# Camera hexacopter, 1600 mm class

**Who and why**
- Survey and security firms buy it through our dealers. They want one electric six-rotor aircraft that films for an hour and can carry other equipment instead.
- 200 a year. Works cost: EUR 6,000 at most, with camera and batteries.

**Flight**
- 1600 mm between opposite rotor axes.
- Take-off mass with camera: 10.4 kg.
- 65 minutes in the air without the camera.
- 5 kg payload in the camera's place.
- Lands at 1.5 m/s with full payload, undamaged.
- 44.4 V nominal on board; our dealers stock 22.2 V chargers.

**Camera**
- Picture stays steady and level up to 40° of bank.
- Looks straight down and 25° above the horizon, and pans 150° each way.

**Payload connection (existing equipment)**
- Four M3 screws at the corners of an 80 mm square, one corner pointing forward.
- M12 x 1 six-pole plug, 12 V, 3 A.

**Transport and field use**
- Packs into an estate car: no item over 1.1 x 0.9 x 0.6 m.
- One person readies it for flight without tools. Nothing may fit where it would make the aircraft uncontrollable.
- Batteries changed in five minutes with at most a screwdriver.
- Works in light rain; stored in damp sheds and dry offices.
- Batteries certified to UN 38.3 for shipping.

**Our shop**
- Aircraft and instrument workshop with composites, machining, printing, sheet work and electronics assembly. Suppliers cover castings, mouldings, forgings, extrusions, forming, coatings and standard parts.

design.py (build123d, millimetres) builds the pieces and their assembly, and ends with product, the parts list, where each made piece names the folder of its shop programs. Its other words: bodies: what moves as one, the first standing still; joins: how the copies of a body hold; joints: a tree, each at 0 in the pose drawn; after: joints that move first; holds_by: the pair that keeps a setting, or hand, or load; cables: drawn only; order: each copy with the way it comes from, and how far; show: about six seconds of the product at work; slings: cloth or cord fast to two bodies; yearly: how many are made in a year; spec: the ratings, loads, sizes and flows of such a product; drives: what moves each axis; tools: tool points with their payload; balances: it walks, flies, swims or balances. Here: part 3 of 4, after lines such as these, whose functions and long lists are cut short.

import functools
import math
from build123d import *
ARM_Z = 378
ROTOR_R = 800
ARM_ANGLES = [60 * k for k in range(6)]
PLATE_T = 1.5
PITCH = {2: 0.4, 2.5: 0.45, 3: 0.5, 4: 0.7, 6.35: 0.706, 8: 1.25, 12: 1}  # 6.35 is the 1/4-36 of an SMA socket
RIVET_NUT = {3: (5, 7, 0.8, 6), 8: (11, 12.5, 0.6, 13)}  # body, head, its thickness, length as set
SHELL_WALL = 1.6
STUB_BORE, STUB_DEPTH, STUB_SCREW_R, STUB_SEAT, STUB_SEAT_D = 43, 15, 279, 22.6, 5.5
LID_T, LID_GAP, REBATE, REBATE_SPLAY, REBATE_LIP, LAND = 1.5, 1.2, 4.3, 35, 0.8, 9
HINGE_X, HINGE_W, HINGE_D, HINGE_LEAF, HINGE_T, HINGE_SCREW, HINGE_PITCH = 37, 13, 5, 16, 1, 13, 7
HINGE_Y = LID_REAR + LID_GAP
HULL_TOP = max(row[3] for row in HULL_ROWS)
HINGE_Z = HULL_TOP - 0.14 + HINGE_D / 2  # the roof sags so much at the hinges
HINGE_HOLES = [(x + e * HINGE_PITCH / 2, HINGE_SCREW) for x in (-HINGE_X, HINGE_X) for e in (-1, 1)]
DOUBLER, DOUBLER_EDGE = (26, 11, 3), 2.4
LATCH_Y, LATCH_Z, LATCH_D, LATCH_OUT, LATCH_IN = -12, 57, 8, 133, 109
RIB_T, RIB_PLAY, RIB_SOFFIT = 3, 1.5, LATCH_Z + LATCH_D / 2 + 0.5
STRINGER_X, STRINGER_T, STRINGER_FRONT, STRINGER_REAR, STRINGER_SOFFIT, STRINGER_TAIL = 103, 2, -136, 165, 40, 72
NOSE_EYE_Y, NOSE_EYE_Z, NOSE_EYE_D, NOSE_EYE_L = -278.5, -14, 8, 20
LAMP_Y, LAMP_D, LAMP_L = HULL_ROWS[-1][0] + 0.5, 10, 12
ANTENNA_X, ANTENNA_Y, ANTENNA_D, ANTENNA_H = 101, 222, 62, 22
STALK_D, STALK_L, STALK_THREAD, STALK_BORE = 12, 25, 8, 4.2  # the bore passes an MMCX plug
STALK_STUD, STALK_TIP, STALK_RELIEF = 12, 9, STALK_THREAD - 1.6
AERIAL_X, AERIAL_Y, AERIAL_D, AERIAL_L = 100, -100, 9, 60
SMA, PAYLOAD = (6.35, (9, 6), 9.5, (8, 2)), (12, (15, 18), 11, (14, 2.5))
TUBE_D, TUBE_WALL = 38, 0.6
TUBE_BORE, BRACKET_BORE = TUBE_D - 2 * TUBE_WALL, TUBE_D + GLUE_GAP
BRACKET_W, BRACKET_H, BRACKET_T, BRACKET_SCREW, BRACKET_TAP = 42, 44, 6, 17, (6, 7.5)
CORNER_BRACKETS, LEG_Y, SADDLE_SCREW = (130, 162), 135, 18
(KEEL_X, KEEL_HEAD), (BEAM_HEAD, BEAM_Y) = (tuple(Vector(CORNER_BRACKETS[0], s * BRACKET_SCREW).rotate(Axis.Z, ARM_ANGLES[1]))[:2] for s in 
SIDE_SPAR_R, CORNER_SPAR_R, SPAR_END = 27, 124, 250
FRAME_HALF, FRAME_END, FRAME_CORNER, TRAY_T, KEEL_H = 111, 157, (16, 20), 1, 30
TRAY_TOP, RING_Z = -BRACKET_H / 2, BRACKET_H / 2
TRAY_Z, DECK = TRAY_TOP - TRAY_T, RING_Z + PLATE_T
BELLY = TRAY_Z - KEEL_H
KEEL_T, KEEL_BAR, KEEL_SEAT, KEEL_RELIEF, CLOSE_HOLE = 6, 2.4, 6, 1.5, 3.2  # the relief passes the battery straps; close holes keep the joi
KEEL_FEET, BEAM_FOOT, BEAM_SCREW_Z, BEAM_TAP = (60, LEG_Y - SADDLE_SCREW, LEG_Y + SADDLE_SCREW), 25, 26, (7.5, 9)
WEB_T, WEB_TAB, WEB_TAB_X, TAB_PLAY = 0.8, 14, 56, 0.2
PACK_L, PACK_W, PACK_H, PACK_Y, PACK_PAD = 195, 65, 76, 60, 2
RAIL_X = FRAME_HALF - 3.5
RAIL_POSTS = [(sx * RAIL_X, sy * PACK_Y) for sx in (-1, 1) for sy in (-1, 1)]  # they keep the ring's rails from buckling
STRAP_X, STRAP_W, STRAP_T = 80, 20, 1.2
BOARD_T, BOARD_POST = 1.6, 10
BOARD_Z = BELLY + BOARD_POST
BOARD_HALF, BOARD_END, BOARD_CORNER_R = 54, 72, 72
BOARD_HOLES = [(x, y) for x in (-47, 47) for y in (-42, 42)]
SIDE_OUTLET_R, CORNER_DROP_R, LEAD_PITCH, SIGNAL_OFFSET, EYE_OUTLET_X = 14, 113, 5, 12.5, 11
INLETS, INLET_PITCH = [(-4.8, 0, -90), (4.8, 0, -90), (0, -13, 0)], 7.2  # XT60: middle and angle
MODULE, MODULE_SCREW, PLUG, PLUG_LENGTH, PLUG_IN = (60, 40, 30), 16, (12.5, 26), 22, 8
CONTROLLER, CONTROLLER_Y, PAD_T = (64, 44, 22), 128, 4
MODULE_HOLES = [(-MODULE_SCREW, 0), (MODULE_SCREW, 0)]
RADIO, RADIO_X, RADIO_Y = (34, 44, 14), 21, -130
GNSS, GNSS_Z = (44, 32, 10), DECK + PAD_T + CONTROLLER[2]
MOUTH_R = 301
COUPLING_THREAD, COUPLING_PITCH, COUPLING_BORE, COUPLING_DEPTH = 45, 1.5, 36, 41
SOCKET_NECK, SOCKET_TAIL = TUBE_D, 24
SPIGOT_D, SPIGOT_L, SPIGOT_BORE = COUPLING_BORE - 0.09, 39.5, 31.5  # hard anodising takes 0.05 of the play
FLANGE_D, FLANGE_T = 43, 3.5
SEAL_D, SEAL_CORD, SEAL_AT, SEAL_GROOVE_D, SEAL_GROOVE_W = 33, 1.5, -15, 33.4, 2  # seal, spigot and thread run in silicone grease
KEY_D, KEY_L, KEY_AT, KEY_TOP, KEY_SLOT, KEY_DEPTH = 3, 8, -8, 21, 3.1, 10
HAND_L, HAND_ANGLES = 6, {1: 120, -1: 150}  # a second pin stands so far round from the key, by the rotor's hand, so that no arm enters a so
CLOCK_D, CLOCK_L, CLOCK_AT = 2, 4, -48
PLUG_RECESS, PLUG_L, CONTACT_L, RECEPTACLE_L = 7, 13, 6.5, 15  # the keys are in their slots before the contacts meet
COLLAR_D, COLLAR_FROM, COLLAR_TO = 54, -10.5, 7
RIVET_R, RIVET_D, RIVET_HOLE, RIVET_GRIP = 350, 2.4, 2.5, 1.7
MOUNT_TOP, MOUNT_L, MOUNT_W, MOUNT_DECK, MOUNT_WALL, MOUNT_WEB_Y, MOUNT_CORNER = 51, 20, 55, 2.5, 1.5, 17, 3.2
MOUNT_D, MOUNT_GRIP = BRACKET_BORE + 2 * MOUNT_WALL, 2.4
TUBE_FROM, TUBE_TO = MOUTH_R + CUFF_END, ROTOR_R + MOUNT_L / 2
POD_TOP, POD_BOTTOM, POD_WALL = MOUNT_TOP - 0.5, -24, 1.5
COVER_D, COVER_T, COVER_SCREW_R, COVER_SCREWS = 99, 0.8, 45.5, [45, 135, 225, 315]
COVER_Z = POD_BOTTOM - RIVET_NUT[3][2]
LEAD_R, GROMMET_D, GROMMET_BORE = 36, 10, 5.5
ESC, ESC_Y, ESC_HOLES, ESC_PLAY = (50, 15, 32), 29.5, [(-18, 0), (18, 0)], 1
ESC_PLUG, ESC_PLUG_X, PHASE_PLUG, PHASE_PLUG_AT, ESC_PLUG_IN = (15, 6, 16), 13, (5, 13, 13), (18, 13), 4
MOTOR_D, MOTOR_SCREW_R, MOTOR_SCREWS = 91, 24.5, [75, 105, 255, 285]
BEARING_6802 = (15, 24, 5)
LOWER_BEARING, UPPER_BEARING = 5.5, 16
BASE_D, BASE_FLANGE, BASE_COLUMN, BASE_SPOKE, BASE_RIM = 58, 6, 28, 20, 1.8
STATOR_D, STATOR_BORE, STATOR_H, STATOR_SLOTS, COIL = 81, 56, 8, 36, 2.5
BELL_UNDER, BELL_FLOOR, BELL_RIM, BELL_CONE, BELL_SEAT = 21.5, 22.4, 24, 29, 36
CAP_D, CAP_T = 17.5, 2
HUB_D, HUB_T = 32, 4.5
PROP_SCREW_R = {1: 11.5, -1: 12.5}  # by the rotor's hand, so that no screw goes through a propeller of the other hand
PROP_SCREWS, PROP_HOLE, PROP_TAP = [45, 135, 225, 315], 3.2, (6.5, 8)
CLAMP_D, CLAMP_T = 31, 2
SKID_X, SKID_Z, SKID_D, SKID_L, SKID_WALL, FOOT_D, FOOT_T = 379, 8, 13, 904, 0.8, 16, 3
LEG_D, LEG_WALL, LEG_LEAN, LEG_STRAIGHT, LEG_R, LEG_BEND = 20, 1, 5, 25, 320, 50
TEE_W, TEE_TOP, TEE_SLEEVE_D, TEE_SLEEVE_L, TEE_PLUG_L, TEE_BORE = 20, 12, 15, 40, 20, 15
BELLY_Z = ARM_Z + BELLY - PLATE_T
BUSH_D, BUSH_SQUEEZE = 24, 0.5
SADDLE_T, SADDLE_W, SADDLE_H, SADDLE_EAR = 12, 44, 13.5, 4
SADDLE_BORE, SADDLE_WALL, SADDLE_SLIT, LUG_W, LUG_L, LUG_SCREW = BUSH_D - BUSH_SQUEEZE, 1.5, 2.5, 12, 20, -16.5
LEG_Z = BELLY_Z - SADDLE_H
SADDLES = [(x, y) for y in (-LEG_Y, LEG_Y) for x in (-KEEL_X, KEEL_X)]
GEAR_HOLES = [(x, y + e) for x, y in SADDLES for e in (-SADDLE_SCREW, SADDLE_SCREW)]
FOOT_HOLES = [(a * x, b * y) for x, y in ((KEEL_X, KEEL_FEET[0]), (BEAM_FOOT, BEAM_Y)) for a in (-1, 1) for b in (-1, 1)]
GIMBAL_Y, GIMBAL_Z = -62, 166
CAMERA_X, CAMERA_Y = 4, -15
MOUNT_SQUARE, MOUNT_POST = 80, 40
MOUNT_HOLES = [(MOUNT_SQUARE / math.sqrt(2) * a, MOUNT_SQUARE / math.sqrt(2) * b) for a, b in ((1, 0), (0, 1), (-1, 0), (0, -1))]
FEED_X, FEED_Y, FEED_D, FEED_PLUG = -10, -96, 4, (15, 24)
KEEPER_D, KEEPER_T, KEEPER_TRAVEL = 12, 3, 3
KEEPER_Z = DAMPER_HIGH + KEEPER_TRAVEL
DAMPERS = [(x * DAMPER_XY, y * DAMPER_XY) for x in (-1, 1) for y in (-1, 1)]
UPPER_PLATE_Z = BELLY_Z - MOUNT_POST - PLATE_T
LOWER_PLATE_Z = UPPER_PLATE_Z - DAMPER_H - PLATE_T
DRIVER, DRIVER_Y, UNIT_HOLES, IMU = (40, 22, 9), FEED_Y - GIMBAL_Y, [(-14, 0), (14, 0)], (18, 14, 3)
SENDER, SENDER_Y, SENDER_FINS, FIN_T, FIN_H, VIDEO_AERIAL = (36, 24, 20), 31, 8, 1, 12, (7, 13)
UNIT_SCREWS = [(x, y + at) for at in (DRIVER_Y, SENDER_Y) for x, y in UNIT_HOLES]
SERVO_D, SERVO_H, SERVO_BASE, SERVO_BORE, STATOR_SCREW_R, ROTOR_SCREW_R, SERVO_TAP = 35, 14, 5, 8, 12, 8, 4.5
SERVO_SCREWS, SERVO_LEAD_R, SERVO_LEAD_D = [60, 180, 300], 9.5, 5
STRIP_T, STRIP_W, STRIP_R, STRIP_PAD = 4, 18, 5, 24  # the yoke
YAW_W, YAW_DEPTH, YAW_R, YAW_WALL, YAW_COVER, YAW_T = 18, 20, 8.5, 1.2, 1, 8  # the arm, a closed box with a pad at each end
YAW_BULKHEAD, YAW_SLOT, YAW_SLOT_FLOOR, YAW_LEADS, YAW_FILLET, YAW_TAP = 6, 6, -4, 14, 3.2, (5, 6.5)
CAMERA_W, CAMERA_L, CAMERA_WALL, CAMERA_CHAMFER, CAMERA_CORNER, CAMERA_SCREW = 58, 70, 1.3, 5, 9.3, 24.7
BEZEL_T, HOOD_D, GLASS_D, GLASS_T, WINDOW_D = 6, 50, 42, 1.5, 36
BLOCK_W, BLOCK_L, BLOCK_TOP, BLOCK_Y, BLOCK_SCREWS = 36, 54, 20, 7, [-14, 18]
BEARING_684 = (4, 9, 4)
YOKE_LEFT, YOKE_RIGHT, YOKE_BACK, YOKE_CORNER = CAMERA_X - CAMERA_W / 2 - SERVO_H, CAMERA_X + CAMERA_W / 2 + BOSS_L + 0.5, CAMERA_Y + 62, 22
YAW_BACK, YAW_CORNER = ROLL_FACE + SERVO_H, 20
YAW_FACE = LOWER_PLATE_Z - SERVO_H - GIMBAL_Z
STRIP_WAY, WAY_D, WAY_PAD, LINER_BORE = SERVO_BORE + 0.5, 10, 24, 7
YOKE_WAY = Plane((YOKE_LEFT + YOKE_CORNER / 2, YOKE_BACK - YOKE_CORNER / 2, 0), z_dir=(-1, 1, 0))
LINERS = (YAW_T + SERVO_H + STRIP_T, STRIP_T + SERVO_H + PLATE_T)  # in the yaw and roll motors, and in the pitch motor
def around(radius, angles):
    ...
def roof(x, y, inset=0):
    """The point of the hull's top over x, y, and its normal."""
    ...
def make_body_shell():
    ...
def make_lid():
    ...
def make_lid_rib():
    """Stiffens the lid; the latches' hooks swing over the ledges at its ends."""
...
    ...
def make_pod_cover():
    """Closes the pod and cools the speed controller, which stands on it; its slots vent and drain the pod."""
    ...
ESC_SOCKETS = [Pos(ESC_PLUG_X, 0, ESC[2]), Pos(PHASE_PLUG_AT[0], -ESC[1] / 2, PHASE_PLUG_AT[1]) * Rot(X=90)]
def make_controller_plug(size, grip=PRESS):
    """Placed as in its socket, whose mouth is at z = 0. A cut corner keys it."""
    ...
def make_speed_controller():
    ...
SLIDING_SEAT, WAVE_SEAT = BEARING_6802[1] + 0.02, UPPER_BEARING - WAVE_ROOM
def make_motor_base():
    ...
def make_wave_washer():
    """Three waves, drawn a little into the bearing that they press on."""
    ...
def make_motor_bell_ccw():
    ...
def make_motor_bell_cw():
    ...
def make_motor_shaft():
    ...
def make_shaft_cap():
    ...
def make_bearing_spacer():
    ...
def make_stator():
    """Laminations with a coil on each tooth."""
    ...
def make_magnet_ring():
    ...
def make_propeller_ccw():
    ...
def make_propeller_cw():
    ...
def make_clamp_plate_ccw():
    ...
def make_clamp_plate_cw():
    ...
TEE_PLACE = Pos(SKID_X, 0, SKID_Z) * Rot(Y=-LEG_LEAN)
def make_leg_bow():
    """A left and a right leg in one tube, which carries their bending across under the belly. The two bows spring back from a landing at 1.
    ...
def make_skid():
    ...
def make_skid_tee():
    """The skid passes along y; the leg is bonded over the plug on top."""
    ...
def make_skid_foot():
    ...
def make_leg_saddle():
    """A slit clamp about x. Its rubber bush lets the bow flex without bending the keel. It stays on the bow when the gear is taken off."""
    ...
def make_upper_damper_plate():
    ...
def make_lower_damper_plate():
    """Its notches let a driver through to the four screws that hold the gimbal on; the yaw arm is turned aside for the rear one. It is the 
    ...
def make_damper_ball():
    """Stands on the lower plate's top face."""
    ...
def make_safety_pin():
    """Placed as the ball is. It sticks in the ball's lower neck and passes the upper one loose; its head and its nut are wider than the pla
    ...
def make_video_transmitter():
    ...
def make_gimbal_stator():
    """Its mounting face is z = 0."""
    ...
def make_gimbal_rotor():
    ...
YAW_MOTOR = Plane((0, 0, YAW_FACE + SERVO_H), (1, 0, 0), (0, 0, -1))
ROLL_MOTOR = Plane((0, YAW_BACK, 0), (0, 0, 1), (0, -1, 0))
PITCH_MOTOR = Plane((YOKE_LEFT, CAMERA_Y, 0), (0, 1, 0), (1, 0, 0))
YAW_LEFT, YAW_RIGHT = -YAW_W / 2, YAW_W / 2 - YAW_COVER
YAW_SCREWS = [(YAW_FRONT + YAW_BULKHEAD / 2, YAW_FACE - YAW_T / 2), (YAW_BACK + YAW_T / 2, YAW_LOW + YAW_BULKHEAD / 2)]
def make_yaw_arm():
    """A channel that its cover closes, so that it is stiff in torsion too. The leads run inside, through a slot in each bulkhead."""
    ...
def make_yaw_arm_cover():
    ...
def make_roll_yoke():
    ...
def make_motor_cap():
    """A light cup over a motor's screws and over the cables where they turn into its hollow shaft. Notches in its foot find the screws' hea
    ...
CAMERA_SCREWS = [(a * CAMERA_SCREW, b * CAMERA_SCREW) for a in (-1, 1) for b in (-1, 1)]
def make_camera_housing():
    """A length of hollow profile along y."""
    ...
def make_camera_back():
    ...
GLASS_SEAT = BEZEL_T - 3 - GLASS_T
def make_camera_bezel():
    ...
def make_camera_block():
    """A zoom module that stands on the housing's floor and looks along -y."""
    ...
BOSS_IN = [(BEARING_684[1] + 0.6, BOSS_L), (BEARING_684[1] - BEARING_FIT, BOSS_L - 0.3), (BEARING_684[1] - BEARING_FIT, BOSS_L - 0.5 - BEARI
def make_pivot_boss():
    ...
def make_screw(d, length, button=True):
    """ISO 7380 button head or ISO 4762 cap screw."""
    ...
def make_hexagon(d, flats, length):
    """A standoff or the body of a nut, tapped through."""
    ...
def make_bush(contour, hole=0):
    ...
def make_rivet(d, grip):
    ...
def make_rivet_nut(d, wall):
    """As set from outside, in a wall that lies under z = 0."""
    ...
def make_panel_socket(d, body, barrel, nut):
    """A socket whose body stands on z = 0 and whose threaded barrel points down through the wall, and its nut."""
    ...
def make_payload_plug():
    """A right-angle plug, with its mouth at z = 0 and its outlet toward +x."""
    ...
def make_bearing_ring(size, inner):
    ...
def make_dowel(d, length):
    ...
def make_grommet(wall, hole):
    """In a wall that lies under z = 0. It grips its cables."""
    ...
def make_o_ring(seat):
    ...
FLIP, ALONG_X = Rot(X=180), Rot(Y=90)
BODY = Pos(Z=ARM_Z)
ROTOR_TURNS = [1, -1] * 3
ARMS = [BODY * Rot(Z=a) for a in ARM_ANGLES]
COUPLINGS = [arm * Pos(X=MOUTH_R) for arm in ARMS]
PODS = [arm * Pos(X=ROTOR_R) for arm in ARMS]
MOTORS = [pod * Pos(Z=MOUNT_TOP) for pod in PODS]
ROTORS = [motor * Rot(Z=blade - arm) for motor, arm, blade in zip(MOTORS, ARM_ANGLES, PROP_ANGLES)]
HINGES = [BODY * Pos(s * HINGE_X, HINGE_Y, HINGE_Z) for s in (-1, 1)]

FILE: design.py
ESCS = [pod * Pos(0, ESC_Y, COVER_Z) for pod in PODS]
BALLS = [Pos(x, y + GIMBAL_Y, LOWER_PLATE_Z + PLATE_T) for x, y in DAMPERS]
DAMPED = Pos(0, GIMBAL_Y, LOWER_PLATE_Z + PLATE_T)
LATCHES = [BODY * Plane((s * LATCH_IN, LATCH_Y, LATCH_Z), (0, 0, 1), (s, 0, 0)).location for s in (-1, 1)]
PEDESTALS = [BODY * Pos(s * ANTENNA_X, ANTENNA_Y, HULL_TOP) for s in (-1, 1)]
STALKS = [at * Pos(Z=RIVET_NUT[STALK_THREAD][2]) for at in PEDESTALS]
AERIALS = [BODY * Pos(s * AERIAL_X, AERIAL_Y, BELLY) for s in (-1, 1)]
FEED = Pos(FEED_X, FEED_Y, BELLY_Z)
SIDES = [Rot(Z=0), Rot(Z=180)]
SKIDS = [side * TEE_PLACE for side in SIDES]
TEES = [skid * Pos(Y=y) for skid in SKIDS for y in (-LEG_Y, LEG_Y)]
GIMBAL = Pos(0, GIMBAL_Y, GIMBAL_Z)
SERVOS = [GIMBAL * plane.location for plane in (YAW_MOTOR, ROLL_MOTOR, PITCH_MOTOR)]
MOTOR_BACKS = [SERVOS[1] * Pos(Z=-YAW_T), SERVOS[2] * Pos(Z=-STRIP_T)]
CAMERA = GIMBAL * Pos(CAMERA_X, CAMERA_Y)
CAMERA_FRONT, CAMERA_REAR = (CAMERA * Rot(X=a) * Pos(Z=CAMERA_L / 2) for a in (90, -90))
BOSS = CAMERA * Pos(X=CAMERA_W / 2) * ALONG_X


def doubler_place(x, way, wall):
    """Up against the wall under a hinge's leaf. way: 1 on the shell, -1 on the lid."""
    top = min(roof(x + a * DOUBLER[0] / 2, HINGE_Y + way * (HINGE_SCREW - DOUBLER_EDGE + b), wall)[0].Z for a in (-1, 1) for b in (0, DOUBLER[1]))
    return BODY * Pos(x, HINGE_Y + way * HINGE_SCREW, top - DOUBLER[2]) * Rot(Z=90 - 90 * way)


if __name__ == "__main__":
    screw = functools.cache(make_screw)
    keel, beam, web, bracket = make_keel(), make_cross_beam(), make_spar_web(), make_root_bracket()
    board_post, mount_post = make_hexagon(3, 5.5, BOARD_POST), make_hexagon(3, 5.5, MOUNT_POST)
    side_spar, corner_spar, socket_ccw, socket_cw, receptacle = make_side_spar(), make_corner_spar(), make_arm_socket_ccw(), make_arm_socket_cw(), make_arm_connector(False)
    spar_bush = make_bush([(TUBE_D - 0.6, -1.2), (TUBE_D, -0.8), (TUBE_D, 0), (TUBE_BORE + 0.1, 0), (TUBE_BORE + 0.1, 4), (TUBE_BORE - 0.6, 5)], TUBE_BORE - 1.4)
    key, hand_pin, clock_pin = make_dowel(KEY_D, KEY_L), make_dowel(KEY_D, HAND_L), make_dowel(CLOCK_D, CLOCK_L)
    spigot_ccw, spigot_cw, collar, plug, o_ring, arm_tube = make_arm_spigot_ccw(), make_arm_spigot_cw(), make_collar_nut(), make_arm_connector(True), make_o_ring(SEAL_GROOVE_D), make_arm_tube()
    lock_ring, rivet, rail_post = make_o_ring(FLANGE_D), make_rivet(RIVET_D, RIVET_GRIP), make_hexagon(3, 5.5, BRACKET_H)
    pod, mount, cover, esc = make_pod(), make_motor_mount(), make_pod_cover(), make_speed_controller()

    esc_plug, phase_plug = make_controller_plug(ESC_PLUG), make_controller_plug(PHASE_PLUG)
    pod_nut, mount_rivet, wave_washer = make_rivet_nut(3, POD_WALL), make_rivet(RIVET_D, MOUNT_GRIP), make_wave_washer()
    grommet, spacer = make_grommet(POD_WALL, GROMMET_BORE), make_bearing_spacer()
    liner, pitch_liner = (make_bush([(SERVO_BORE - 0.1, 0), (SERVO_BORE - 0.1, length)], LINER_BORE) for length in LINERS)
    base, stator, magnets, shaft, shaft_cap = make_motor_base(), make_stator(), make_magnet_ring(), make_motor_shaft(), make_shaft_cap()
    bell_ccw, bell_cw = make_motor_bell_ccw(), make_motor_bell_cw()
    inner_ring, outer_ring = make_bearing_ring(BEARING_6802, True), make_bearing_ring(BEARING_6802, False)
    ccw, cw, clamp_ccw, clamp_cw = make_propeller_ccw(), make_propeller_cw(), make_clamp_plate_ccw(), make_clamp_plate_cw()
    bow, skid, tee, foot, saddle = make_leg_bow(), make_skid(), make_skid_tee(), make_skid_foot(), make_leg_saddle()
    leg_bush = make_bush([(BUSH_D, -SADDLE_T / 2), (BUSH_D, SADDLE_T / 2)], LEG_D - 0.1)
    safety_pin, keeper = make_safety_pin(), make_bush([(KEEPER_D, 0), (KEEPER_D, KEEPER_T)], 3)
    ball, servo_stator, servo_rotor, motor_cap = make_damper_ball(), make_gimbal_stator(), make_gimbal_rotor(), make_motor_cap()
    fixed_leaf, lid_leaf, doubler, barrel, cam, wing = make_hinge_leaf(True), make_hinge_leaf(False), make_hinge_doubler(), make_latch_barrel(), make_latch_cam(), make_latch_wing()
    stringer, stay, trim = make_lid_stringer(), make_lid_stay(), make_window_trim()
    stalk, stalk_nut, antenna = make_antenna_stalk(), make_rivet_nut(STALK_THREAD, SHELL_WALL), make_antenna()
    aerial, (aerial_socket, aerial_nut), (payload_socket, payload_nut) = make_aerial(), make_panel_socket(*SMA), make_panel_socket(*PAYLOAD)
    battery, battery_pad, strap, battery_plug = make_case((PACK_L, PACK_W, PACK_H)), make_battery_pad(), make_battery_strap(), make_battery_plug()
    radio = make_case(RADIO)

    assembly = Compound(children=[
        BODY * make_body_shell(),  # Body shell-1
        BODY * make_lid(),  # Lid-1
        BODY * Pos(Y=LATCH_Y + RIB_T / 2) * Rot(X=90) * make_lid_rib(),  # Lid rib-1
        *[BODY * Plane.YZ.offset(s * STRINGER_X - STRINGER_T / 2).location * stringer for s in (-1, 1)],  # Lid stringer
        BODY * Pos(Y=STRINGER_FRONT) * Rot(X=90) * make_lid_front_rib(),  # Lid front rib-1
        BODY * make_lid_gasket(),  # Lid gasket-1
        *[at * fixed_leaf for at in HINGES],  # Hinge body leaf
        *[at * lid_leaf for at in HINGES],  # Hinge lid leaf
        *[doubler_place(x, way, wall) * doubler for way, wall in ((-1, LID_T), (1, SHELL_WALL)) for x in (-HINGE_X, HINGE_X)],  # Hinge doubler
        *[BODY * Pos(x, HINGE_Y + way * y, HINGE_Z + HINGE_T - HINGE_D / 2) * screw(2, 6, False) for way in (-1, 1) for x, y in HINGE_HOLES],  # Hinge screw
        *[BODY * Pos(X=s * STRINGER_X) * stay for s in (-1, 1)],  # Lid stay
        *[at * barrel for at in LATCHES],  # Latch barrel
        *[at * cam for at in LATCHES],  # Latch cam
        *[at * wing for at in LATCHES],  # Latch wing
        *[at * stalk for at in STALKS],  # Antenna stalk
        *[at * stalk_nut for at in PEDESTALS],  # Stalk nut
        *[at * Pos(Z=STALK_L) * antenna for at in STALKS],  # GNSS antenna
        *[at * Pos(Z=SHELL_WALL) * aerial_socket for at in AERIALS],  # Aerial socket
        *[at * FLIP * aerial_nut for at in AERIALS],  # Aerial nut
        AERIALS[0] * Pos(Z=-SMA[3][1]) * aerial,  # Control aerial-1
        AERIALS[1] * Pos(Z=-SMA[3][1]) * aerial,  # Telemetry aerial-1
        BODY * Pos(0, NOSE_EYE_Y, NOSE_EYE_Z) * Rot(X=90) * make_panel_unit(NOSE_EYE_D, NOSE_EYE_L),  # Pilot camera-1
        BODY * Pos(Y=LAMP_Y) * Rot(X=-90) * make_panel_unit(LAMP_D, LAMP_L),  # Status lamp-1
        Pos(Z=BELLY_Z) * make_belly_plate(),  # Belly plate-1
        FEED * Pos(Z=PLATE_T) * payload_socket,  # Payload socket-1
        FEED * FLIP * payload_nut,  # Payload nut-1
        FEED * Pos(Z=-PAYLOAD[3][1]) * make_payload_plug(),  # Payload plug-1
        BODY * Pos(Z=BOARD_Z) * make_distribution_board(),  # Distribution board-1
        *[BODY * Pos(x, y, BELLY) * board_post for x, y in BOARD_HOLES],  # Board standoff
        *[BODY * Pos(x, y, BOARD_Z + BOARD_T) * screw(3, 6) for x, y in BOARD_HOLES],  # Board screw
        *[Pos(x, y, BELLY_Z) * FLIP * screw(3, 6) for x, y in BOARD_HOLES],  # Belly screw
        BODY * Pos(Z=TRAY_Z) * make_battery_tray(),  # Battery tray-1
        BODY * Pos(Z=RING_Z) * make_frame_ring(),  # Frame ring-1
        *[BODY * Pos(0, s * PACK_Y, RING_Z) * trim for s in (1, -1)],  # Window trim
        *[BODY * at * bracket for at in BRACKET_PLACES],  # Root bracket
        *[BODY * Pos(x, y, TRAY_TOP) * rail_post for x, y in RAIL_POSTS],  # Rail post
        *[BODY * Pos(x, y, TRAY_Z) * FLIP * screw(3, 6) for x, y in TRAY_HOLES],  # Tray screw
        *[BODY * Pos(x, y, DECK) * screw(3, 6) for x, y in FRAME_HOLES],  # Ring screw
        *[BODY * Pos(s * KEEL_X, 0, BELLY) * keel for s in (-1, 1)],  # Keel
        *[BODY * Pos(0, s * BEAM_Y, BELLY) * beam for s in (-1, 1)],  # Cross beam
        *[BODY * side * Pos(0, WEB_Y + WEB_T / 2, TRAY_TOP) * Rot(X=90) * web for side in SIDES],  # Spar web
        *[BODY * Pos(x, y, BELLY + SEAT_Z) * FLIP * screw(3, 12) for x, y in KEEL_HOLES],  # Keel screw
        *[BODY * Pos(a * (KEEL_X + KEEL_T / 2), b * BEAM_Y, BELLY + BEAM_SCREW_Z) * Rot(Y=90 * a) * screw(3, 12) for a in (-1, 1) for b in (-1, 1)],  # Beam screw
        *[Pos(x, y, BELLY_Z) * FLIP * screw(3, 6) for x, y in FOOT_HOLES],  # Plate screw
        *[ARMS[k] * Pos(X=SIDE_SPAR_R) * side_spar for k in (0, 3)],  # Side spar
        *[ARMS[k] * Pos(X=CORNER_SPAR_R) * corner_spar for k in (1, 2, 4, 5)],  # Corner spar
        *[arm * Pos(X=CORNER_SPAR_R if a % 180 else SIDE_SPAR_R) * ALONG_X * spar_bush for arm, a in zip(ARMS, ARM_ANGLES)],  # Spar bush
        *[at * socket_ccw for at in COUPLINGS[::2]],  # Arm socket CCW
        *[at * socket_cw for at in COUPLINGS[1::2]],  # Arm socket CW
        *[at * Pos(CLOCK_AT, 0, SOCKET_NECK / 2 - CLOCK_L) * clock_pin for at in COUPLINGS],  # Receptacle pin
        *[at * receptacle for at in COUPLINGS],  # Arm receptacle
        *[at * Pos(STUB_SCREW_R, 0, STUB_SEAT) * screw(2.5, 4) for at in ARMS],  # Stub screw
        BODY * Pos(Z=DECK) * make_power_module(),  # Power module-1
        *[BODY * Pos(x, y, RING_Z) * FLIP * screw(3, 6) for x, y in MODULE_HOLES],  # Module screw
        *[BODY * Pos(0, s * PACK_Y, TRAY_TOP) * battery_pad for s in (1, -1)],  # Battery pad
        *[BODY * Pos(0, s * PACK_Y, TRAY_TOP + PACK_PAD) * battery for s in (1, -1)],  # Battery
        *[BODY * Pos(x, s * PACK_Y, TRAY_Z) * strap for s in (1, -1) for x in (-STRAP_X, STRAP_X)],  # Battery strap
        *[BODY * side * Pos(MODULE[0] / 2 - PLUG_IN, 0, DECK + MODULE[2] / 2) * battery_plug for side in SIDES],  # Battery plug
        BODY * Pos(0, CONTROLLER_Y, DECK) * make_controller_pad(),  # Controller pad-1
        BODY * Pos(0, CONTROLLER_Y, DECK + PAD_T) * make_case(CONTROLLER),  # Flight controller-1
        BODY * Pos(0, CONTROLLER_Y, GNSS_Z) * make_case(GNSS),  # GNSS receiver-1
        BODY * Pos(-RADIO_X, RADIO_Y, DECK) * radio,  # Control receiver-1
        BODY * Pos(RADIO_X, RADIO_Y, DECK) * radio,  # Telemetry radio-1
        *[at * spigot_ccw for at in COUPLINGS[::2]],  # Arm spigot CCW
        *[at * spigot_cw for at in COUPLINGS[1::2]],  # Arm spigot CW
        *[at * collar for at in COUPLINGS],  # Collar nut
        *[at * Pos(X=FLANGE_T / 2) * ALONG_X * lock_ring for at in COUPLINGS],  # Collar ring
        *[at * Pos(KEY_AT, 0, KEY_TOP - KEY_L) * key for at in COUPLINGS],  # Key pin
        *[at * Rot(X=HAND_ANGLES[hand]) * Pos(KEY_AT, 0, KEY_TOP - HAND_L) * hand_pin for at, hand in zip(COUPLINGS, ROTOR_TURNS)],  # Hand pin
        *[at * Pos(X=SEAL_AT) * ALONG_X * o_ring for at in COUPLINGS],  # Spigot seal
        *[at * plug for at in COUPLINGS],  # Arm plug
        *[at * Pos(X=TUBE_FROM) * arm_tube for at in ARMS],  # Arm tube
        *[at * Pos(RIVET_R, 0, TUBE_D / 2) * rivet for at in ARMS],  # Arm rivet
        *[at * Pos(X=TUBE_TO) * Rot(Y=-90) * spar_bush for at in ARMS],  # Arm bush
        *[at * mount for at in PODS],  # Motor mount
        *[at * Pos(Z=-MOUNT_D / 2) * FLIP * mount_rivet for at in PODS],  # Mount rivet
        *[at * pod for at in PODS[:4]],  # Pod
        *[at * pod for at in PODS[4:]],  # Front pod
        *[at * Pos(x, y, POD_BOTTOM) * FLIP * pod_nut for at in PODS for x, y in around(COVER_SCREW_R, COVER_SCREWS)],  # Pod nut
        *[at * Pos(LEAD_R, 0, POD_TOP) * grommet for at in PODS],  # Pod grommet
        *[at * Pos(Z=COVER_Z - COVER_T) * cover for at in PODS],  # Pod cover
        *[at * Pos(x, y, COVER_Z - COVER_T) * FLIP * screw(3, 6) for at in PODS for x, y in around(COVER_SCREW_R, COVER_SCREWS)],  # Cover screw
        *[at * esc for at in ESCS],  # Speed controller
        *[at * ESC_SOCKETS[0] * esc_plug for at in ESCS],  # Controller plug
        *[at * ESC_SOCKETS[1] * phase_plug for at in ESCS],  # Motor plug
        *[at * Pos(x, y, -COVER_T) * FLIP * screw(3, 6) for at in ESCS for x, y in ESC_HOLES],  # Controller screw
        *[at * Pos(x, y, -MOUNT_DECK) * FLIP * screw(3, 8, False) for at in MOTORS for x, y in around(MOTOR_SCREW_R, MOTOR_SCREWS)],  # Motor screw
        *[at * base for at in MOTORS],  # Motor base
        *[at * stator for at in MOTORS],  # Stator
        *[at * Pos(Z=WAVE_SEAT) * wave_washer for at in MOTORS],  # Wave washer
        *[at * Pos(Z=z) * outer_ring for at in MOTORS for z in (LOWER_BEARING, UPPER_BEARING)],  # Motor bearing outer
        *[at * Pos(Z=z) * inner_ring for at in ROTORS for z in (LOWER_BEARING, UPPER_BEARING)],  # Motor bearing inner
        *[at * spacer for at in ROTORS],  # Bearing spacer
        *[at * magnets for at in ROTORS],  # Magnet ring
        *[at * bell_ccw for at in ROTORS[::2]],  # Motor bell CCW
        *[at * bell_cw for at in ROTORS[1::2]],  # Motor bell CW
        *[at * shaft for at in ROTORS],  # Motor shaft
        *[at * shaft_cap for at in ROTORS],  # Shaft cap
        *[at * Pos(Z=LOWER_BEARING - CAP_T) * FLIP * screw(4, 8) for at in ROTORS],  # Shaft screw
        *[at * Pos(Z=BELL_SEAT + HUB_T / 2) * ccw for at in ROTORS[::2]],  # Propeller CCW
        *[at * Pos(Z=BELL_SEAT + HUB_T / 2) * cw for at in ROTORS[1::2]],  # Propeller CW
        *[at * Pos(Z=BELL_SEAT + HUB_T) * clamp_ccw for at in ROTORS[::2]],  # Clamp plate CCW
        *[at * Pos(Z=BELL_SEAT + HUB_T) * clamp_cw for at in ROTORS[1::2]],  # Clamp plate CW
        *[at * Pos(x, y, BELL_SEAT + HUB_T + CLAMP_T) * screw(3, 12) for at, hand in zip(ROTORS, ROTOR_TURNS) for x, y in around(PROP_SCREW_R[hand], PROP_SCREWS)],  # Propeller screw
        *[Pos(Y=y) * bow for y in (-LEG_Y, LEG_Y)],  # Leg bow
        *[at * tee for at in TEES],  # Skid tee
        *[at * Pos(X=-TEE_W / 2) * Rot(Y=-90) * screw(3, 20) for at in TEES],  # Tee screw
        *[at * Plane((0, -SKID_L / 2, 0), (0, 1, 0), (1, 0, 0)).location * skid for at in SKIDS],  # Skid
        *[at * Rot(X=a) * Pos(Z=SKID_L / 2) * foot for at in SKIDS for a in (90, -90)],  # Skid foot
        *[Pos(x, y, LEG_Z) * ALONG_X * leg_bush for x, y in SADDLES],  # Leg bush
        *[Pos(x, y, LEG_Z) * saddle for x, y in SADDLES],  # Leg saddle
        *[Pos(x, y - LUG_W / 2, LEG_Z + LUG_SCREW) * Rot(X=90) * screw(3, 12, False) for x, y in SADDLES],  # Clamp screw
        *[Pos(x, y, BELLY_Z - SADDLE_EAR) * FLIP * screw(3, 10) for x, y in GEAR_HOLES],  # Gear screw
        *[Pos(x, y + GIMBAL_Y, BELLY_Z - MOUNT_POST) * mount_post for x, y in MOUNT_HOLES],  # Mount standoff
        *[BODY * Pos(x, y + GIMBAL_Y, BELLY) * screw(3, 10) for x, y in MOUNT_HOLES],  # Standoff screw
        *[Pos(x, y + GIMBAL_Y, UPPER_PLATE_Z) * FLIP * screw(3, 10) for x, y in MOUNT_HOLES],  # Mount screw
        Pos(0, GIMBAL_Y, UPPER_PLATE_Z) * make_upper_damper_plate(),  # Upper damper plate-1
        Pos(0, GIMBAL_Y, LOWER_PLATE_Z) * make_lower_damper_plate(),  # Lower damper plate-1
        *[at * ball for at in BALLS],  # Damper ball
        *[at * safety_pin for at in BALLS],  # Safety pin
        *[at * Pos(Z=KEEPER_Z) * keeper for at in BALLS],  # Safety nut
        DAMPED * Pos(Y=DRIVER_Y) * make_case(DRIVER, 2, UNIT_HOLES),  # Gimbal controller-1
        DAMPED * Pos(Y=SENDER_Y) * make_video_transmitter(),  # Video transmitter-1
        *[DAMPED * Pos(x, y, -PLATE_T) * FLIP * screw(3, 6) for x, y in UNIT_SCREWS],  # Unit screw
        DAMPED * Pos(Y=SENDER_Y) * make_bush([(VIDEO_AERIAL[0], -VIDEO_AERIAL[1]), (VIDEO_AERIAL[0], 0), (3, 0), (3, 5)]),  # Video aerial-1
        *[at * servo_stator for at in SERVOS],  # Gimbal stator
        *[at * servo_rotor for at in SERVOS],  # Gimbal rotor
        *[at * liner for at in (SERVOS[0] * Pos(Z=-STRIP_T), MOTOR_BACKS[0])],  # Cable liner
        MOTOR_BACKS[1] * pitch_liner,  # Pitch liner-1
        *[SERVOS[0] * Pos(x, y, -PLATE_T) * FLIP * screw(2.5, 5) for x, y in around(STATOR_SCREW_R, SERVO_SCREWS)],  # Yaw motor screw
        *[SERVOS[0] * Pos(x, y, SERVO_H + YAW_T) * screw(2.5, 12) for x, y in around(ROTOR_SCREW_R, SERVO_SCREWS)],  # Yaw rotor screw
        *[MOTOR_BACKS[0] * FLIP * Pos(x, y) * screw(2.5, 12) for x, y in around(STATOR_SCREW_R, SERVO_SCREWS)],  # Roll motor screw
        *[SERVOS[1] * Pos(x, y, SERVO_H + STRIP_T) * screw(2.5, 8) for x, y in around(ROTOR_SCREW_R, SERVO_SCREWS)],  # Roll rotor screw
        *[MOTOR_BACKS[1] * FLIP * Pos(x, y) * screw(2.5, 8) for x, y in around(STATOR_SCREW_R, SERVO_SCREWS)],  # Pitch motor screw
        *[SERVOS[2] * Pos(x, y, SERVO_H + CAMERA_WALL) * screw(2.5, 5) for x, y in around(ROTOR_SCREW_R, SERVO_SCREWS)],  # Pitch rotor screw
        GIMBAL * make_yaw_arm(),  # Yaw arm-1
        GIMBAL * Plane.YZ.offset(YAW_RIGHT).location * make_yaw_arm_cover(),  # Yaw arm cover-1
        *[GIMBAL * Pos(YAW_W / 2, y, z) * ALONG_X * screw(2, 5, False) for y, z in YAW_SCREWS],  # Arm cover screw
        GIMBAL * make_roll_yoke(),  # Roll yoke-1
        *[at * FLIP * motor_cap for at in MOTOR_BACKS],  # Motor cap
        CAMERA * make_camera_housing(),  # Camera housing-1
        CAMERA * make_camera_block(),  # Camera block-1
        CAMERA * Pos(0, BLOCK_SCREWS[1], BLOCK_TOP) * make_case(IMU, 1),  # Camera IMU-1
        *[CAMERA * Pos(0, y, -CAMERA_W / 2) * FLIP * screw(2.5, 5) for y in BLOCK_SCREWS],  # Block screw
        CAMERA_FRONT * make_camera_bezel(),  # Camera bezel-1
        CAMERA_FRONT * Pos(Z=GLASS_SEAT) * make_bush([(GLASS_D, 0), (GLASS_D, GLASS_T)]),  # Camera glass-1
        *[CAMERA_FRONT * Pos(x, y, BEZEL_T) * screw(2.5, 10) for x, y in CAMERA_SCREWS],  # Bezel screw
        CAMERA_REAR * make_camera_back(),  # Camera back-1
        *[CAMERA_REAR * Pos(x, y, PLATE_T) * screw(2.5, 6) for x, y in CAMERA_SCREWS],  # Back screw
        BOSS * make_pivot_boss(),  # Pivot boss-1
        BOSS * Pos(Z=BOSS_IN[2][1]) * make_bearing_ring(BEARING_684, False),  # Pivot bearing outer-1
        BOSS * Pos(Z=BOSS_IN[2][1]) * make_bearing_ring(BEARING_684, True),  # Pivot bearing inner-1
        GIMBAL * Pos(YOKE_RIGHT + STRIP_T - 10, CAMERA_Y) * ALONG_X * make_dowel(BEARING_684[0], 10),  # Pivot pin-1
    ])


# ---- Product

UP, DOWN, RIGHT, LEFT, FRONT, REAR = [0, 0, 1], [0, 0, -1], [1, 0, 0], [-1, 0, 0], [0, -1, 0], [0, 1, 0]
SIX = range(1, 7)
OUTWARD = [[x, y, 0] for x, y in around(1, ARM_ANGLES)]
SPARS = ["Side spar-1", "Corner spar-1", "Corner spar-2", "Side spar-2", "Corner spar-3", "Corner spar-4"]
POD_COPIES = ["Pod-1", "Pod-2", "Pod-3", "Pod-4", "Front pod-1", "Front pod-2"]
PROPELLERS, SOCKETS, SPIGOTS, BELLS, CLAMPS = ([f"{name} {hand}-{k}" for k in (1, 2, 3) for hand in ("CCW", "CW")] for name in ("Propeller", "Arm socket", "Arm spigot", "Motor bell", "Clamp plate"))
LID_RIBS = ["Lid rib-1", "Lid stringer-1", "Lid stringer-2", "Lid front rib-1"]
LID = ["Lid-1", *LID_RIBS, *(f"Hinge {name}-{k}" for name, count in (("lid leaf", 2), ("doubler", 2), ("screw", 4)) for k in range(1, count + 1))]
WHITE, BLACK = "white paint", "black anodised"


def copies(name, count=1, k=1):
    """The kth set of so many copies of a piece."""
    return [f"{name}-{(k - 1) * count + j + 1}" for j in range(count)]


def point(place, *at):
    return list((place * Pos(*at)).position)


def put(what, way=None, travel=40):
    return {"put": what if isinstance(what, list) else [what], **({"from": way, "travel": travel} if way else {})}


def back(way):
    return [-v for v in way]


def made(name, material, finish, **more):
    return {name: {"folder": name.lower().replace(" ", "_"), "material": material, "finish": finish, **more}}


def unit(names, bought, grams, finish="black plastic", material="ABS", **more):
    return {name: {"bought": bought, "grams": grams, "finish": finish, "material": material, **more} for name in names.split(", ")}


def standard(names, bought, **more):
    return {name: {"bought": bought, **more} for name in names.split(", ")}


def female(d, places, start, end):
    return [{"male": False, "d": d, "pitch": PITCH[d], "from": [x, y, start], "to": [x, y, end]} for x, y in places]


def barrel_thread(d, length):
    return [{"male": True, "d": d, "pitch": PITCH[d], "from": [0, 0, 0], "to": [0, 0, -length]}]


def rivet_nut(d):
    return {"finish": "aluminium", "material": ALU_BENT, "set": True, "threads": female(d, [(0, 0)], RIVET_NUT[d][2], -RIVET_NUT[d][3])}


def coupling_thread(male, start, end):
    return [{"male": male, "d": COUPLING_THREAD, "pitch": COUPLING_PITCH, "from": [start, 0, 0], "to": [end, 0, 0]}]


def lead(d, finish, place, corners, body="frame"):
    """A cable along straight runs, with each corner rounded to 3.6 diameters. A fourth item names the body from there on."""
    spots, through = [(place * Pos(*c[:3])).position for c in corners], []
    for k, spot in enumerate(spots):
        body = corners[k][3] if len(corners[k]) > 3 else body
        before = (spot - spots[k - 1] if k else spots[1] - spot).normalized()
        after = (spots[k + 1] - spot).normalized() if k + 1 < len(spots) else before
        reach = 3.6 * d * math.tan(math.radians(before.get_angle(after)) / 2)
        ends = [(spot - before * reach, before), (spot + after * reach, after)] if reach > 0.01 else [(spot, before)]
        through += [[body, list(p), list(way)] for p, way in ends]
    return {"d": d, "finish": f"{finish} rubber", "through": through}

def arm_cables(k):
    """From the distribution board to the receptacle, from the arm's plug to the speed controller, and on to the stator. The loops in the pod let its cover hang 60 below it while the plugs go in."""
    angle, arm, level = ARM_ANGLES[k], ARMS[k], BOARD_Z + BOARD_T
    inner, outer, crest = MOUTH_R - SPIGOT_L - RECEPTACLE_L, MOUTH_R + PLUG_BACK - ROTOR_R, MOUNT_TOP - 12
    top, inside = COVER_Z + ESC[2] + ESC_PLUG[2] - ESC_PLUG_IN, ESC_Y - ESC[1] / 2 - PHASE_PLUG[2] + ESC_PLUG_IN
    cables = []
    for d, colour, y, contact_y, contact_z, plug_h, pin in ((3.2, "red", -LEAD_PITCH / 2, -LEAD_PITCH, 0, 11, 0), (3.2, "black", LEAD_PITCH / 2, LEAD_PITCH, 0, 11, 1), (2, "white", signal_side(angle), 0, 10, 6, -1)):
        if angle % 180:
            outlet = [(BOARD_CORNER_R, y, level + 2.6), (CORNER_DROP_R, y, level + 2.6), (CORNER_DROP_R, y, 0)]
        else:
            outlet = [(SIDE_OUTLET_R, y, level + plug_h), (SIDE_OUTLET_R, y, 0)]
        cables.append(lead(d, colour, arm, [*outlet, (inner - 60, y, 0), (inner - 15, contact_y, contact_z), (inner, contact_y, contact_z)]))
        riser, end = MOUNT_L / 2 + 14 + pin * LEAD_PITCH, ESC_PLUG_X + pin * LEAD_PITCH
        cables.append(lead(d, colour, PODS[k], [(outer, contact_y, contact_z), (riser, contact_y, contact_z), (riser, contact_y, crest), (end, ESC_Y, crest), (end, ESC_Y, top)]))
    for pin, (x, y) in zip((-1, 0, 1), around(1.5, [240, 0, 120])):
        across, z, far = PHASE_PLUG_AT[0], COVER_Z + PHASE_PLUG_AT[1] + 3.5 * pin, 3.5 * pin - ESC_Y
        cables.append(lead(2.4, "black", PODS[k], [(across, inside, z), (across, far, z), (across, far, 14 - 3 * pin), (LEAD_R + x, y, crest - 3 * pin - 2), (LEAD_R + x, y, MOUNT_TOP + BASE_FLANGE - COIL)]))
    return cables


def body_cables():
    level, shelf, rear, beside = BOARD_Z + BOARD_T, DECK + RADIO[2] / 2, CONTROLLER_Y + CONTROLLER[1] / 2, CONTROLLER[0] / 2
    port, upper, plug_end, radio = DECK + PAD_T + CONTROLLER[2] / 2, GNSS_Z + GNSS[2] / 2, MODULE[0] / 2 - PLUG_IN + PLUG_LENGTH, RADIO_X + RADIO[0] / 2
    cables = [lead(6.3, colour, BODY * side, [(plug_end, 0, z), (plug_end + 22.8, 0, z), (plug_end + 22.8, PACK_Y - PACK_W / 2, z)])
              for side in SIDES for colour, z in (("red", DECK + MODULE[2] / 2 + 6.5), ("black", DECK + MODULE[2] / 2 - 6.5))]
    cables += [lead(4.4, colour, BODY * Pos(x, y) * Rot(Z=angle), [(pin, 0, DECK), (pin, 0, level + 16)]) for x, y, angle in INLETS for colour, pin in (("red", INLET_PITCH / 2), ("black", -INLET_PITCH / 2))]
    cables.append(lead(2, "white", BODY, [(0, SIGNAL_OFFSET, DECK), (0, SIGNAL_OFFSET, level + 6)]))
    cables.append(lead(5, "grey", BODY, [(0, BOARD_END, level + 2.6), (0, rear + 22, level + 2.6), (0, rear + 22, port), (0, rear, port)]))
    for s, stalk in zip((-1, 1), STALKS):
        antenna, socket, outboard = stalk.position.Z - ARM_Z + STALK_L + STALK_TIP + 1.5, BELLY + SHELL_WALL + SMA[1][1], s * (FRAME_HALF + 6)
        cables.append(lead(1.8, "black", BODY, [(s * ANTENNA_X, ANTENNA_Y, antenna), (s * ANTENNA_X, ANTENNA_Y, upper), (s * 12, rear + 25, upper), (s * 12, CONTROLLER_Y + GNSS[1] / 2, upper)]))
        cables.append(lead(2.4, "grey", BODY, [(s * radio, RADIO_Y, shelf), (s * RAIL_X, RADIO_Y, shelf), (s * RAIL_X, CONTROLLER_Y, shelf), (s * beside, CONTROLLER_Y, shelf)]))
        cables.append(lead(1.8, "black", BODY, [(s * radio, RADIO_Y - 12, shelf), (outboard, RADIO_Y - 12, shelf), (outboard, RADIO_Y - 12, socket + 12), (s * AERIAL_X, AERIAL_Y, socket + 12), (s * AERIAL_X, AERIAL_Y, socket)]))
    cables.append(lead(2, "grey", BODY, [(GNSS[0] / 2, CONTROLLER_Y, upper), (beside + 9, CONTROLLER_Y, upper), (beside + 9, CONTROLLER_Y, port), (beside, CONTROLLER_Y, port)]))
    cables.append(lead(2, "grey", BODY, [(0, LAMP_Y - LAMP_L, 0), (0, 230, 0), (-12, rear + 40, shelf), (-12, rear, shelf)]))
    cables.append(lead(2, "grey", BODY, [(0, NOSE_EYE_Y + NOSE_EYE_L, NOSE_EYE_Z), (0, -235, NOSE_EYE_Z), (3, -170, level + 2.6), (3, -BEAM_Y + 10, level + 2.6), (EYE_OUTLET_X, -88, level + 2.6),
                                         (EYE_OUTLET_X, -BOARD_END, level + 2.6)]))
    cables.append(lead(FEED_D, "black", BODY, [(FEED_X, -BOARD_END, level + 2.6), (FEED_X, FEED_Y + PAYLOAD[1][0] / 2, level + 2.6)]))
    outlet, driver = BELLY_Z - PAYLOAD[3][1] - FEED_PLUG[1] + FEED_D + 1, LOWER_PLATE_Z + PLATE_T + DRIVER[2]
    return cables + [lead(FEED_D, "black", Pos(Y=FEED_Y), [(0, 0, outlet), (16, 0, outlet), (16, 0, driver)])]  # its bend leaves the dampers free to move


def gimbal_cables():
    """A lead of loose, fine cores to each motor and one to the camera. They twist inside the lined hollow shafts, within the motors' end stops, and are bedded in silicone in the holes where they don't move."""
    d, gap, top, start = 2, 2.05, YAW_FACE + SERVO_H, DRIVER_Y + DRIVER[1] / 2
    deck, under, behind, across, beside = top + PLATE_T + 7.3, YAW_FACE - YAW_LEADS, YAW_BACK + YAW_LEADS, YOKE_WAY.origin.Y + STRIP_T / math.sqrt(8), YOKE_LEFT - STRIP_T - 7.5
    block, imu, slant = -BLOCK_W / 2, BLOCK_TOP + IMU[2] / 2, YAW_CORNER + 6

    def to_roll(x):
        return [(x, start, deck), (x, 0, deck), (x, 0, under, "yaw"), (x, behind - slant, under), (x, behind, under - slant)]

    def to_pitch(x, z):
        return [*to_roll(x), (x, behind, z), (x, across, z, "roll"), (beside, across, z)]

    leads = [[(SERVO_LEAD_R, start, deck), (SERVO_LEAD_R, 0, deck), (SERVO_LEAD_R, 0, top)],
             [*to_roll(0), (0, behind, SERVO_LEAD_R), (0, YAW_BACK, SERVO_LEAD_R)],
             [*to_pitch(-gap, -gap / 2), (beside, CAMERA_Y + SERVO_LEAD_R, -gap / 2), (YOKE_LEFT, CAMERA_Y + SERVO_LEAD_R, -gap / 2)],
             [*to_pitch(gap, gap / 2), (beside, CAMERA_Y, gap / 2), (CAMERA_X + block, CAMERA_Y, gap / 2, "camera")]]
    video = [(x, y, DRIVER[2] / 2) for x, y in ((-DRIVER[0] / 2, DRIVER_Y), (-DRIVER[0] / 2 - 10, DRIVER_Y), (-DRIVER[0] / 2 - 10, SENDER_Y), (-SENDER[0] / 2, SENDER_Y))]
    branch = [(x, BLOCK_SCREWS[1], z) for x, z in ((block, 8), (block - 4.5, 8), (block - 4.5, imu), (-IMU[0] / 2, imu))]
    return [*(lead(d, "black", GIMBAL, corners) for corners in leads), lead(2.4, "black", DAMPED, video), lead(1.2, "black", CAMERA, branch, "camera")]


def arm_steps(k):
    out, side = OUTWARD[k - 1], list((ARMS[k - 1] * Rot(X=HAND_ANGLES[ROTOR_TURNS[k - 1]])).z_axis.direction)
    lower, upper = ([f"Motor bearing {ring}-{2 * k - j}" for ring in ("outer", "inner")] for j in (1, 0))
    return [
        {"group": f"bell {k}", "steps": [put(BELLS[k - 1]), put(f"Motor shaft-{k}", UP), put(f"Magnet ring-{k}", DOWN)]},
        {"group": f"motor {k}", "steps": [
            put(f"Motor base-{k}"), put(lower, DOWN), put(f"Bearing spacer-{k}", UP), put(f"Wave washer-{k}", UP), put(upper, UP), put(f"Stator-{k}", UP), put(f"@bell {k}", UP),
            put(f"Shaft cap-{k}", DOWN), put(f"Shaft screw-{k}", DOWN)]},
        {"group": f"cover {k}", "steps": [put(f"Pod cover-{k}"), put(f"Speed controller-{k}", UP), put(copies("Controller screw", 2, k), DOWN),
                                          put(f"Controller plug-{k}", UP), put(f"Motor plug-{k}", list(-PODS[k - 1].y_axis.direction))]},
        {"group": f"collar {k}", "steps": [put(f"Collar nut-{k}"), put(f"Collar ring-{k}", back(out))]},
        {"group": f"pod {k}", "steps": [put(POD_COPIES[k - 1]), put(copies("Pod nut", 4, k), DOWN), put(f"Pod grommet-{k}", UP), put(f"Motor mount-{k}", DOWN, 100)]},
        {"group": f"arm {k}", "steps": [
            put(SPIGOTS[k - 1]), put(f"Key pin-{k}", UP), put(f"Hand pin-{k}", side), put(f"Spigot seal-{k}", back(out)), put(f"@collar {k}", out, 100), put(f"Arm tube-{k}", out, 60), put(f"Arm rivet-{k}", UP),
            put(f"Arm bush-{k}", out), put(f"Arm plug-{k}", back(out), 50), put(f"@pod {k}", out, 130), put(f"Mount rivet-{k}", DOWN), put(f"@motor {k}", UP), put(copies("Motor screw", 4, k), DOWN, 100),
            put(f"@cover {k}", DOWN), put(copies("Cover screw", 4, k), DOWN)]},
        put(f"@arm {k}", out, 70)]


def gear_steps():
    steps = [put(copies("Leg bow", 2)), *({"put": copies(name, 2, k), "along": f"Leg bow-{k}"} for name in ("Leg bush", "Leg saddle") for k in (1, 2)), put(copies("Clamp screw", 4), FRONT, 20)]
    for k, skid in enumerate(SKIDS, 1):
        inward, downward = (list(Vector(point(skid, *way)) - skid.position) for way in (LEFT, DOWN))
        steps += [put(copies("Skid tee", 2, k), downward), put(f"Skid-{k}", FRONT, SKID_L), put(copies("Tee screw", 2, k), inward),
                  *(put(name, way) for name, way in zip(copies("Skid foot", 2, k), (FRONT, REAR) if k == 1 else (REAR, FRONT)))]
    return [{"group": "gear", "steps": steps}, put("@gear", DOWN, 100), put(copies("Gear screw", 8), DOWN)]


def gimbal_steps():
    """The pivot pin is pressed while the camera's housing is empty: an anvil through its open front backs the boss and the bearing's inner ring, and a forked shim backs the yoke on the boss."""
    yaw, roll, pitch = ([f"Gimbal stator-{k}", f"Gimbal rotor-{k}"] for k in (1, 2, 3))
    return [
        {"group": "camera block", "steps": [put("Camera block-1"), put("Camera IMU-1", UP)]},
        {"group": "camera", "steps": [
            put("Camera housing-1"), put(pitch, LEFT), put(copies("Pitch rotor screw", 3), RIGHT, 20), put("Pivot boss-1", RIGHT), put(["Pivot bearing outer-1", "Pivot bearing inner-1"], RIGHT),
            put("Camera back-1", REAR), put(copies("Back screw", 4), REAR)]},
        {"group": "roll yoke", "steps": [put("Roll yoke-1"), put(roll, REAR), put(copies("Roll rotor screw", 3), FRONT)]},
        {"group": "gimbal", "steps": [
            put("Lower damper plate-1"), put(yaw, DOWN), put(copies("Yaw motor screw", 3), UP), put(["Gimbal controller-1", "Video transmitter-1"], UP), put(copies("Unit screw", 4), DOWN), put("Video aerial-1", DOWN),
            put("Yaw arm-1", DOWN), put(copies("Yaw rotor screw", 3), DOWN), put("Cable liner-1", UP),
            put("@roll yoke", FRONT), put(copies("Roll motor screw", 3), REAR), put("Cable liner-2", REAR), put("Motor cap-1", REAR),
            put("@camera", FRONT, 80), put(copies("Pitch motor screw", 3), LEFT), put("Pivot pin-1", RIGHT), put("Pitch liner-1", LEFT),
            put("@camera block", FRONT, 80), put(copies("Block screw", 2), DOWN), put("Camera bezel-1", FRONT), put("Camera glass-1", FRONT), put(copies("Bezel screw", 4), FRONT), put("Motor cap-2", LEFT),
            put("Yaw arm cover-1", RIGHT), put(copies("Arm cover screw", 2), RIGHT),
            put(copies("Damper ball", 4), UP), put("Upper damper plate-1", UP), put(copies("Safety pin", 4), DOWN), put(copies("Safety nut", 4), UP)]},
        put("Payload plug-1", DOWN), put("@gimbal", DOWN), put(copies("Mount screw", 4), DOWN, 12)]


def body_steps():
    steps = [
        put("Body shell-1"), put(copies("Stalk nut", 2), UP), put(copies("Antenna stalk", 2), UP), put(copies("GNSS antenna", 2), UP),
        put(copies("Aerial socket", 2), UP, 140), put(copies("Aerial nut", 2), DOWN), put("Pilot camera-1", FRONT), put("Status lamp-1", REAR),
        {"put": copies("Hinge doubler", 2, 2), "path": [[0, 0, -12], [0, -50, 0], [0, 0, 40]]},
        {"group": "ring", "steps": [put("Frame ring-1"), put(copies("Window trim", 2), UP)]},
        {"group": "frame", "steps": [
            put(copies("Keel", 2)), put(copies("Cross beam", 2), UP), put(copies("Beam screw", 2), LEFT), put(copies("Beam screw", 2, 2), RIGHT), put("Battery tray-1", UP),
            put(copies("Battery pad", 2), UP), put(copies("Root bracket", 12), UP), put(copies("Rail post", 4), UP), put(copies("Tray screw", len(TRAY_HOLES)), DOWN), put(copies("Keel screw", len(KEEL_HOLES)), DOWN),
            put(copies("Spar web", 2), UP, 60), put("@ring", UP), put(copies("Ring screw", len(FRAME_HOLES)), UP),
            put(["Power module-1", "Control receiver-1", "Telemetry radio-1"], UP), put(copies("Module screw", 2), DOWN, 20), put("Controller pad-1", UP), put("Flight controller-1", UP), put("GNSS receiver-1", UP),
            {"put": copies("Battery strap", 4), "in_place": "threaded"}]},  # on the bench; a new strap is later drawn through on the old one's hooks
        {"put": ["@frame"], "path": [[0, 0, 5], [0, 14, 0], [0, 0, 160]]}]
    hatch = {"group": "hatch", "steps": [
        put("Belly plate-1"), put("Payload socket-1", UP), put("Payload nut-1", DOWN), put(copies("Mount standoff", 4), DOWN), put(copies("Standoff screw", 4), UP),
        put(copies("Board standoff", 4), UP), put(copies("Belly screw", 4), DOWN), put("Distribution board-1", UP), put(copies("Board screw", 4), UP)]}
    for k, out in enumerate(OUTWARD, 1):
        root = [put(SOCKETS[k - 1]), put(f"Receptacle pin-{k}", UP), put(SPARS[k - 1], back(out)), put(f"Spar bush-{k}", back(out)), put(f"Arm receptacle-{k}", out, 70)]
        steps += [{"group": f"root {k}", "steps": root}, put(f"@root {k}", out, 280)]
    return steps + [put(copies("Stub screw", 6), UP), hatch, put("@hatch", DOWN), put(copies("Plate screw", len(FOOT_HOLES)), DOWN)]


def closing_steps():
    """All is fitted without power. The packs go in through the open lid, and their plugs last of all."""
    open_straps = {name: [30 * (-1) ** k, 0, 0] for k, name in enumerate(copies("Battery strap", 4), 1)}  # their ends are laid back
    open_lid = {name: [0, 0, 300] for name in (*LID, *copies("Lid stay", 2))}
    return [
        put("Lid gasket-1", UP),
        {"group": "lid", "steps": [  # bonded on the bench, crown down: the rib's ledges are gauged from the lid's rim, which sets the gasket's squeeze
            put("Lid-1"), put("Lid rib-1", DOWN), put(copies("Lid stringer", 2), DOWN), put("Lid front rib-1", DOWN), put(copies("Hinge doubler", 2), DOWN),
            *(put([f"Hinge body leaf-{k}", f"Hinge lid leaf-{k}"], UP) for k in (1, 2)), put(copies("Hinge screw", 4), UP)]},
        put("@lid", UP, 80), put(copies("Hinge screw", 4, 2), UP), {"put": copies("Lid stay", 2), "in_place": "tied"},
        *({"put": [f"Latch barrel-{k}", f"Latch cam-{k}"], "turn": {"at": point(LATCHES[k - 1], 0, 0, 0), "axis": [s, 0, 0], "angle": 90}, "path": [[32 * s, 0, 0], [0, 0, 80]], "aside": open_lid}
          for k, s in ((1, 1), (2, -1))),
        put("Latch wing-1", LEFT), put("Latch wing-2", RIGHT),
        put(["Control aerial-1", "Telemetry aerial-1"], DOWN), put(PROPELLERS, UP), put(CLAMPS, UP), put(copies("Propeller screw", 24), UP),
        {**put(copies("Battery", 2), UP, 120), "aside": {**open_straps, **open_lid}},
        *({"put": [f"Battery plug-{k}"], "path": [[12 * s, 0, 0], [0, 0, 100]], "aside": open_lid} for k, s in ((1, 1), (2, -1)))]


def arm_joins(k):
    pod, socket, spigot, tube, mount, base = POD_COPIES[k - 1], SOCKETS[k - 1], SPIGOTS[k - 1], f"Arm tube-{k}", f"Motor mount-{k}", f"Motor base-{k}"
    glued = [(socket, SPARS[k - 1]), *((SPARS[k - 1], name) for name in copies("Root bracket", 2, k)), (f"Arm receptacle-{k}", socket),
             (f"Arm plug-{k}", spigot), (tube, spigot), (mount, tube), (f"Stator-{k}", base), (f"Motor bearing outer-{2 * k}", base), (f"Magnet ring-{k}", BELLS[k - 1])]
    bedded = [(socket, "Body shell-1"), (pod, tube), (pod, mount)]  # elastic adhesive, on primed nylon
    locked = [(f"Shaft screw-{k}", f"Motor shaft-{k}"), *((name, BELLS[k - 1]) for name in copies("Propeller screw", 4, k))]  # thread locker
    pressed = [(f"Key pin-{k}", spigot), (f"Hand pin-{k}", spigot), (f"Receptacle pin-{k}", socket), (f"Spar bush-{k}", SPARS[k - 1]), (f"Motor shaft-{k}", BELLS[k - 1]),
               (f"Motor bearing outer-{2 * k - 1}", base), (f"Arm bush-{k}", tube)]
    plugged = [(f"{name} plug-{k}", f"Speed controller-{k}") for name in ("Controller", "Motor")]  # held by their sprung contacts, and pulled by hand
    return [*([*pair, "glue"] for pair in glued + bedded + locked), *([*pair, "press"] for pair in pressed + plugged), *([name, pod, "stake"] for name in copies("Pod nut", 4, k))]


ALU, ALU_HARD, ALU_BENT = "aluminium 6061-T6", "aluminium 7075-T6", "aluminium 5052-H32"
MOTOR = "frameless outrunner motor 8108, 36 slots 42 poles, 100 rpm/V, 48 V 700 W"
GIMBAL_MOTOR = "gimbal motor 2804 with encoder, hollow shaft and end stops at 170 degrees each way, 12 V 5 W"

product = {
    "name": "Camera hexacopter, 1600 mm",
    "yearly": 200,
    "pieces": {
        **made("Body shell", "PA6", WHITE), **made("Lid", "ABS", WHITE), **made("Antenna stalk", ALU, WHITE),
        **made("Lid rib", "ABS", "black plastic"), **made("Lid stringer", "ABS", "black plastic"), **made("Lid front rib", "ABS", "black plastic"),
        **made("Frame ring", ALU_HARD, BLACK), **made("Battery tray", ALU_HARD, BLACK), **made("Belly plate", ALU_HARD, BLACK), **made("Root bracket", ALU, "aluminium"),
        **made("Side spar", ALU, "aluminium"), **made("Corner spar", ALU, "aluminium"), **made("Distribution board", "FR4", "green plastic"),
        **made("Keel", ALU_HARD, "aluminium"), **made("Cross beam", ALU_HARD, "aluminium"), **made("Spar web", ALU, "aluminium"), **made("Hinge doubler", ALU, "aluminium"),
        **made("Controller pad", "foam", "dark grey foam"), **made("Battery pad", "foam", "dark grey foam"),
        **made("Arm socket CCW", ALU, BLACK, threads=coupling_thread(True, 0, LAND_FROM)), **made("Arm socket CW", ALU, BLACK, threads=coupling_thread(True, 0, LAND_FROM)),
        **made("Collar nut", ALU, BLACK, threads=coupling_thread(False, COLLAR_FROM, COLLAR_IN[2][1])),
        **made("Arm spigot CCW", ALU, BLACK), **made("Arm spigot CW", ALU, BLACK), **made("Arm tube", ALU, WHITE),
        **made("Pod", "PA6", WHITE), **made("Front pod", "PA6", "#e0141c paint", folder="pod"), **made("Pod cover", ALU_BENT, BLACK), **made("Motor mount", ALU, "aluminium"),
        **made("Motor base", ALU, BLACK), **made("Motor bell CCW", ALU, BLACK), **made("Motor bell CW", ALU, BLACK), **made("Motor shaft", ALU_HARD, "aluminium"), **made("Bearing spacer", ALU, "aluminium"), **made("Shaft cap", ALU, "aluminium"),
        **made("Clamp plate CCW", ALU_HARD, BLACK), **made("Clamp plate CW", ALU_HARD, BLACK), **made("Leg bow", ALU_HARD, BLACK), **made("Skid", ALU_HARD, BLACK), **made("Skid tee", ALU, BLACK), **made("Leg saddle", ALU, BLACK),
        **made("Upper damper plate", ALU_HARD, BLACK), **made("Lower damper plate", ALU_HARD, BLACK), **made("Yaw arm", ALU, BLACK), **made("Yaw arm cover", ALU, BLACK), **made("Roll yoke", ALU_BENT, BLACK),
        **made("Motor cap", "PA12", "black plastic"), **made("Camera housing", "aluminium 6063-T6", BLACK), **made("Camera bezel", ALU, BLACK), **made("Camera back", ALU_HARD, BLACK), **made("Pivot boss", ALU, BLACK),
        **unit("Stator", MOTOR, 122, "copper", "copper"), **unit("Magnet ring", MOTOR, 60, BLACK, ALU),  # an aluminium rim round a thin steel liner and the magnets
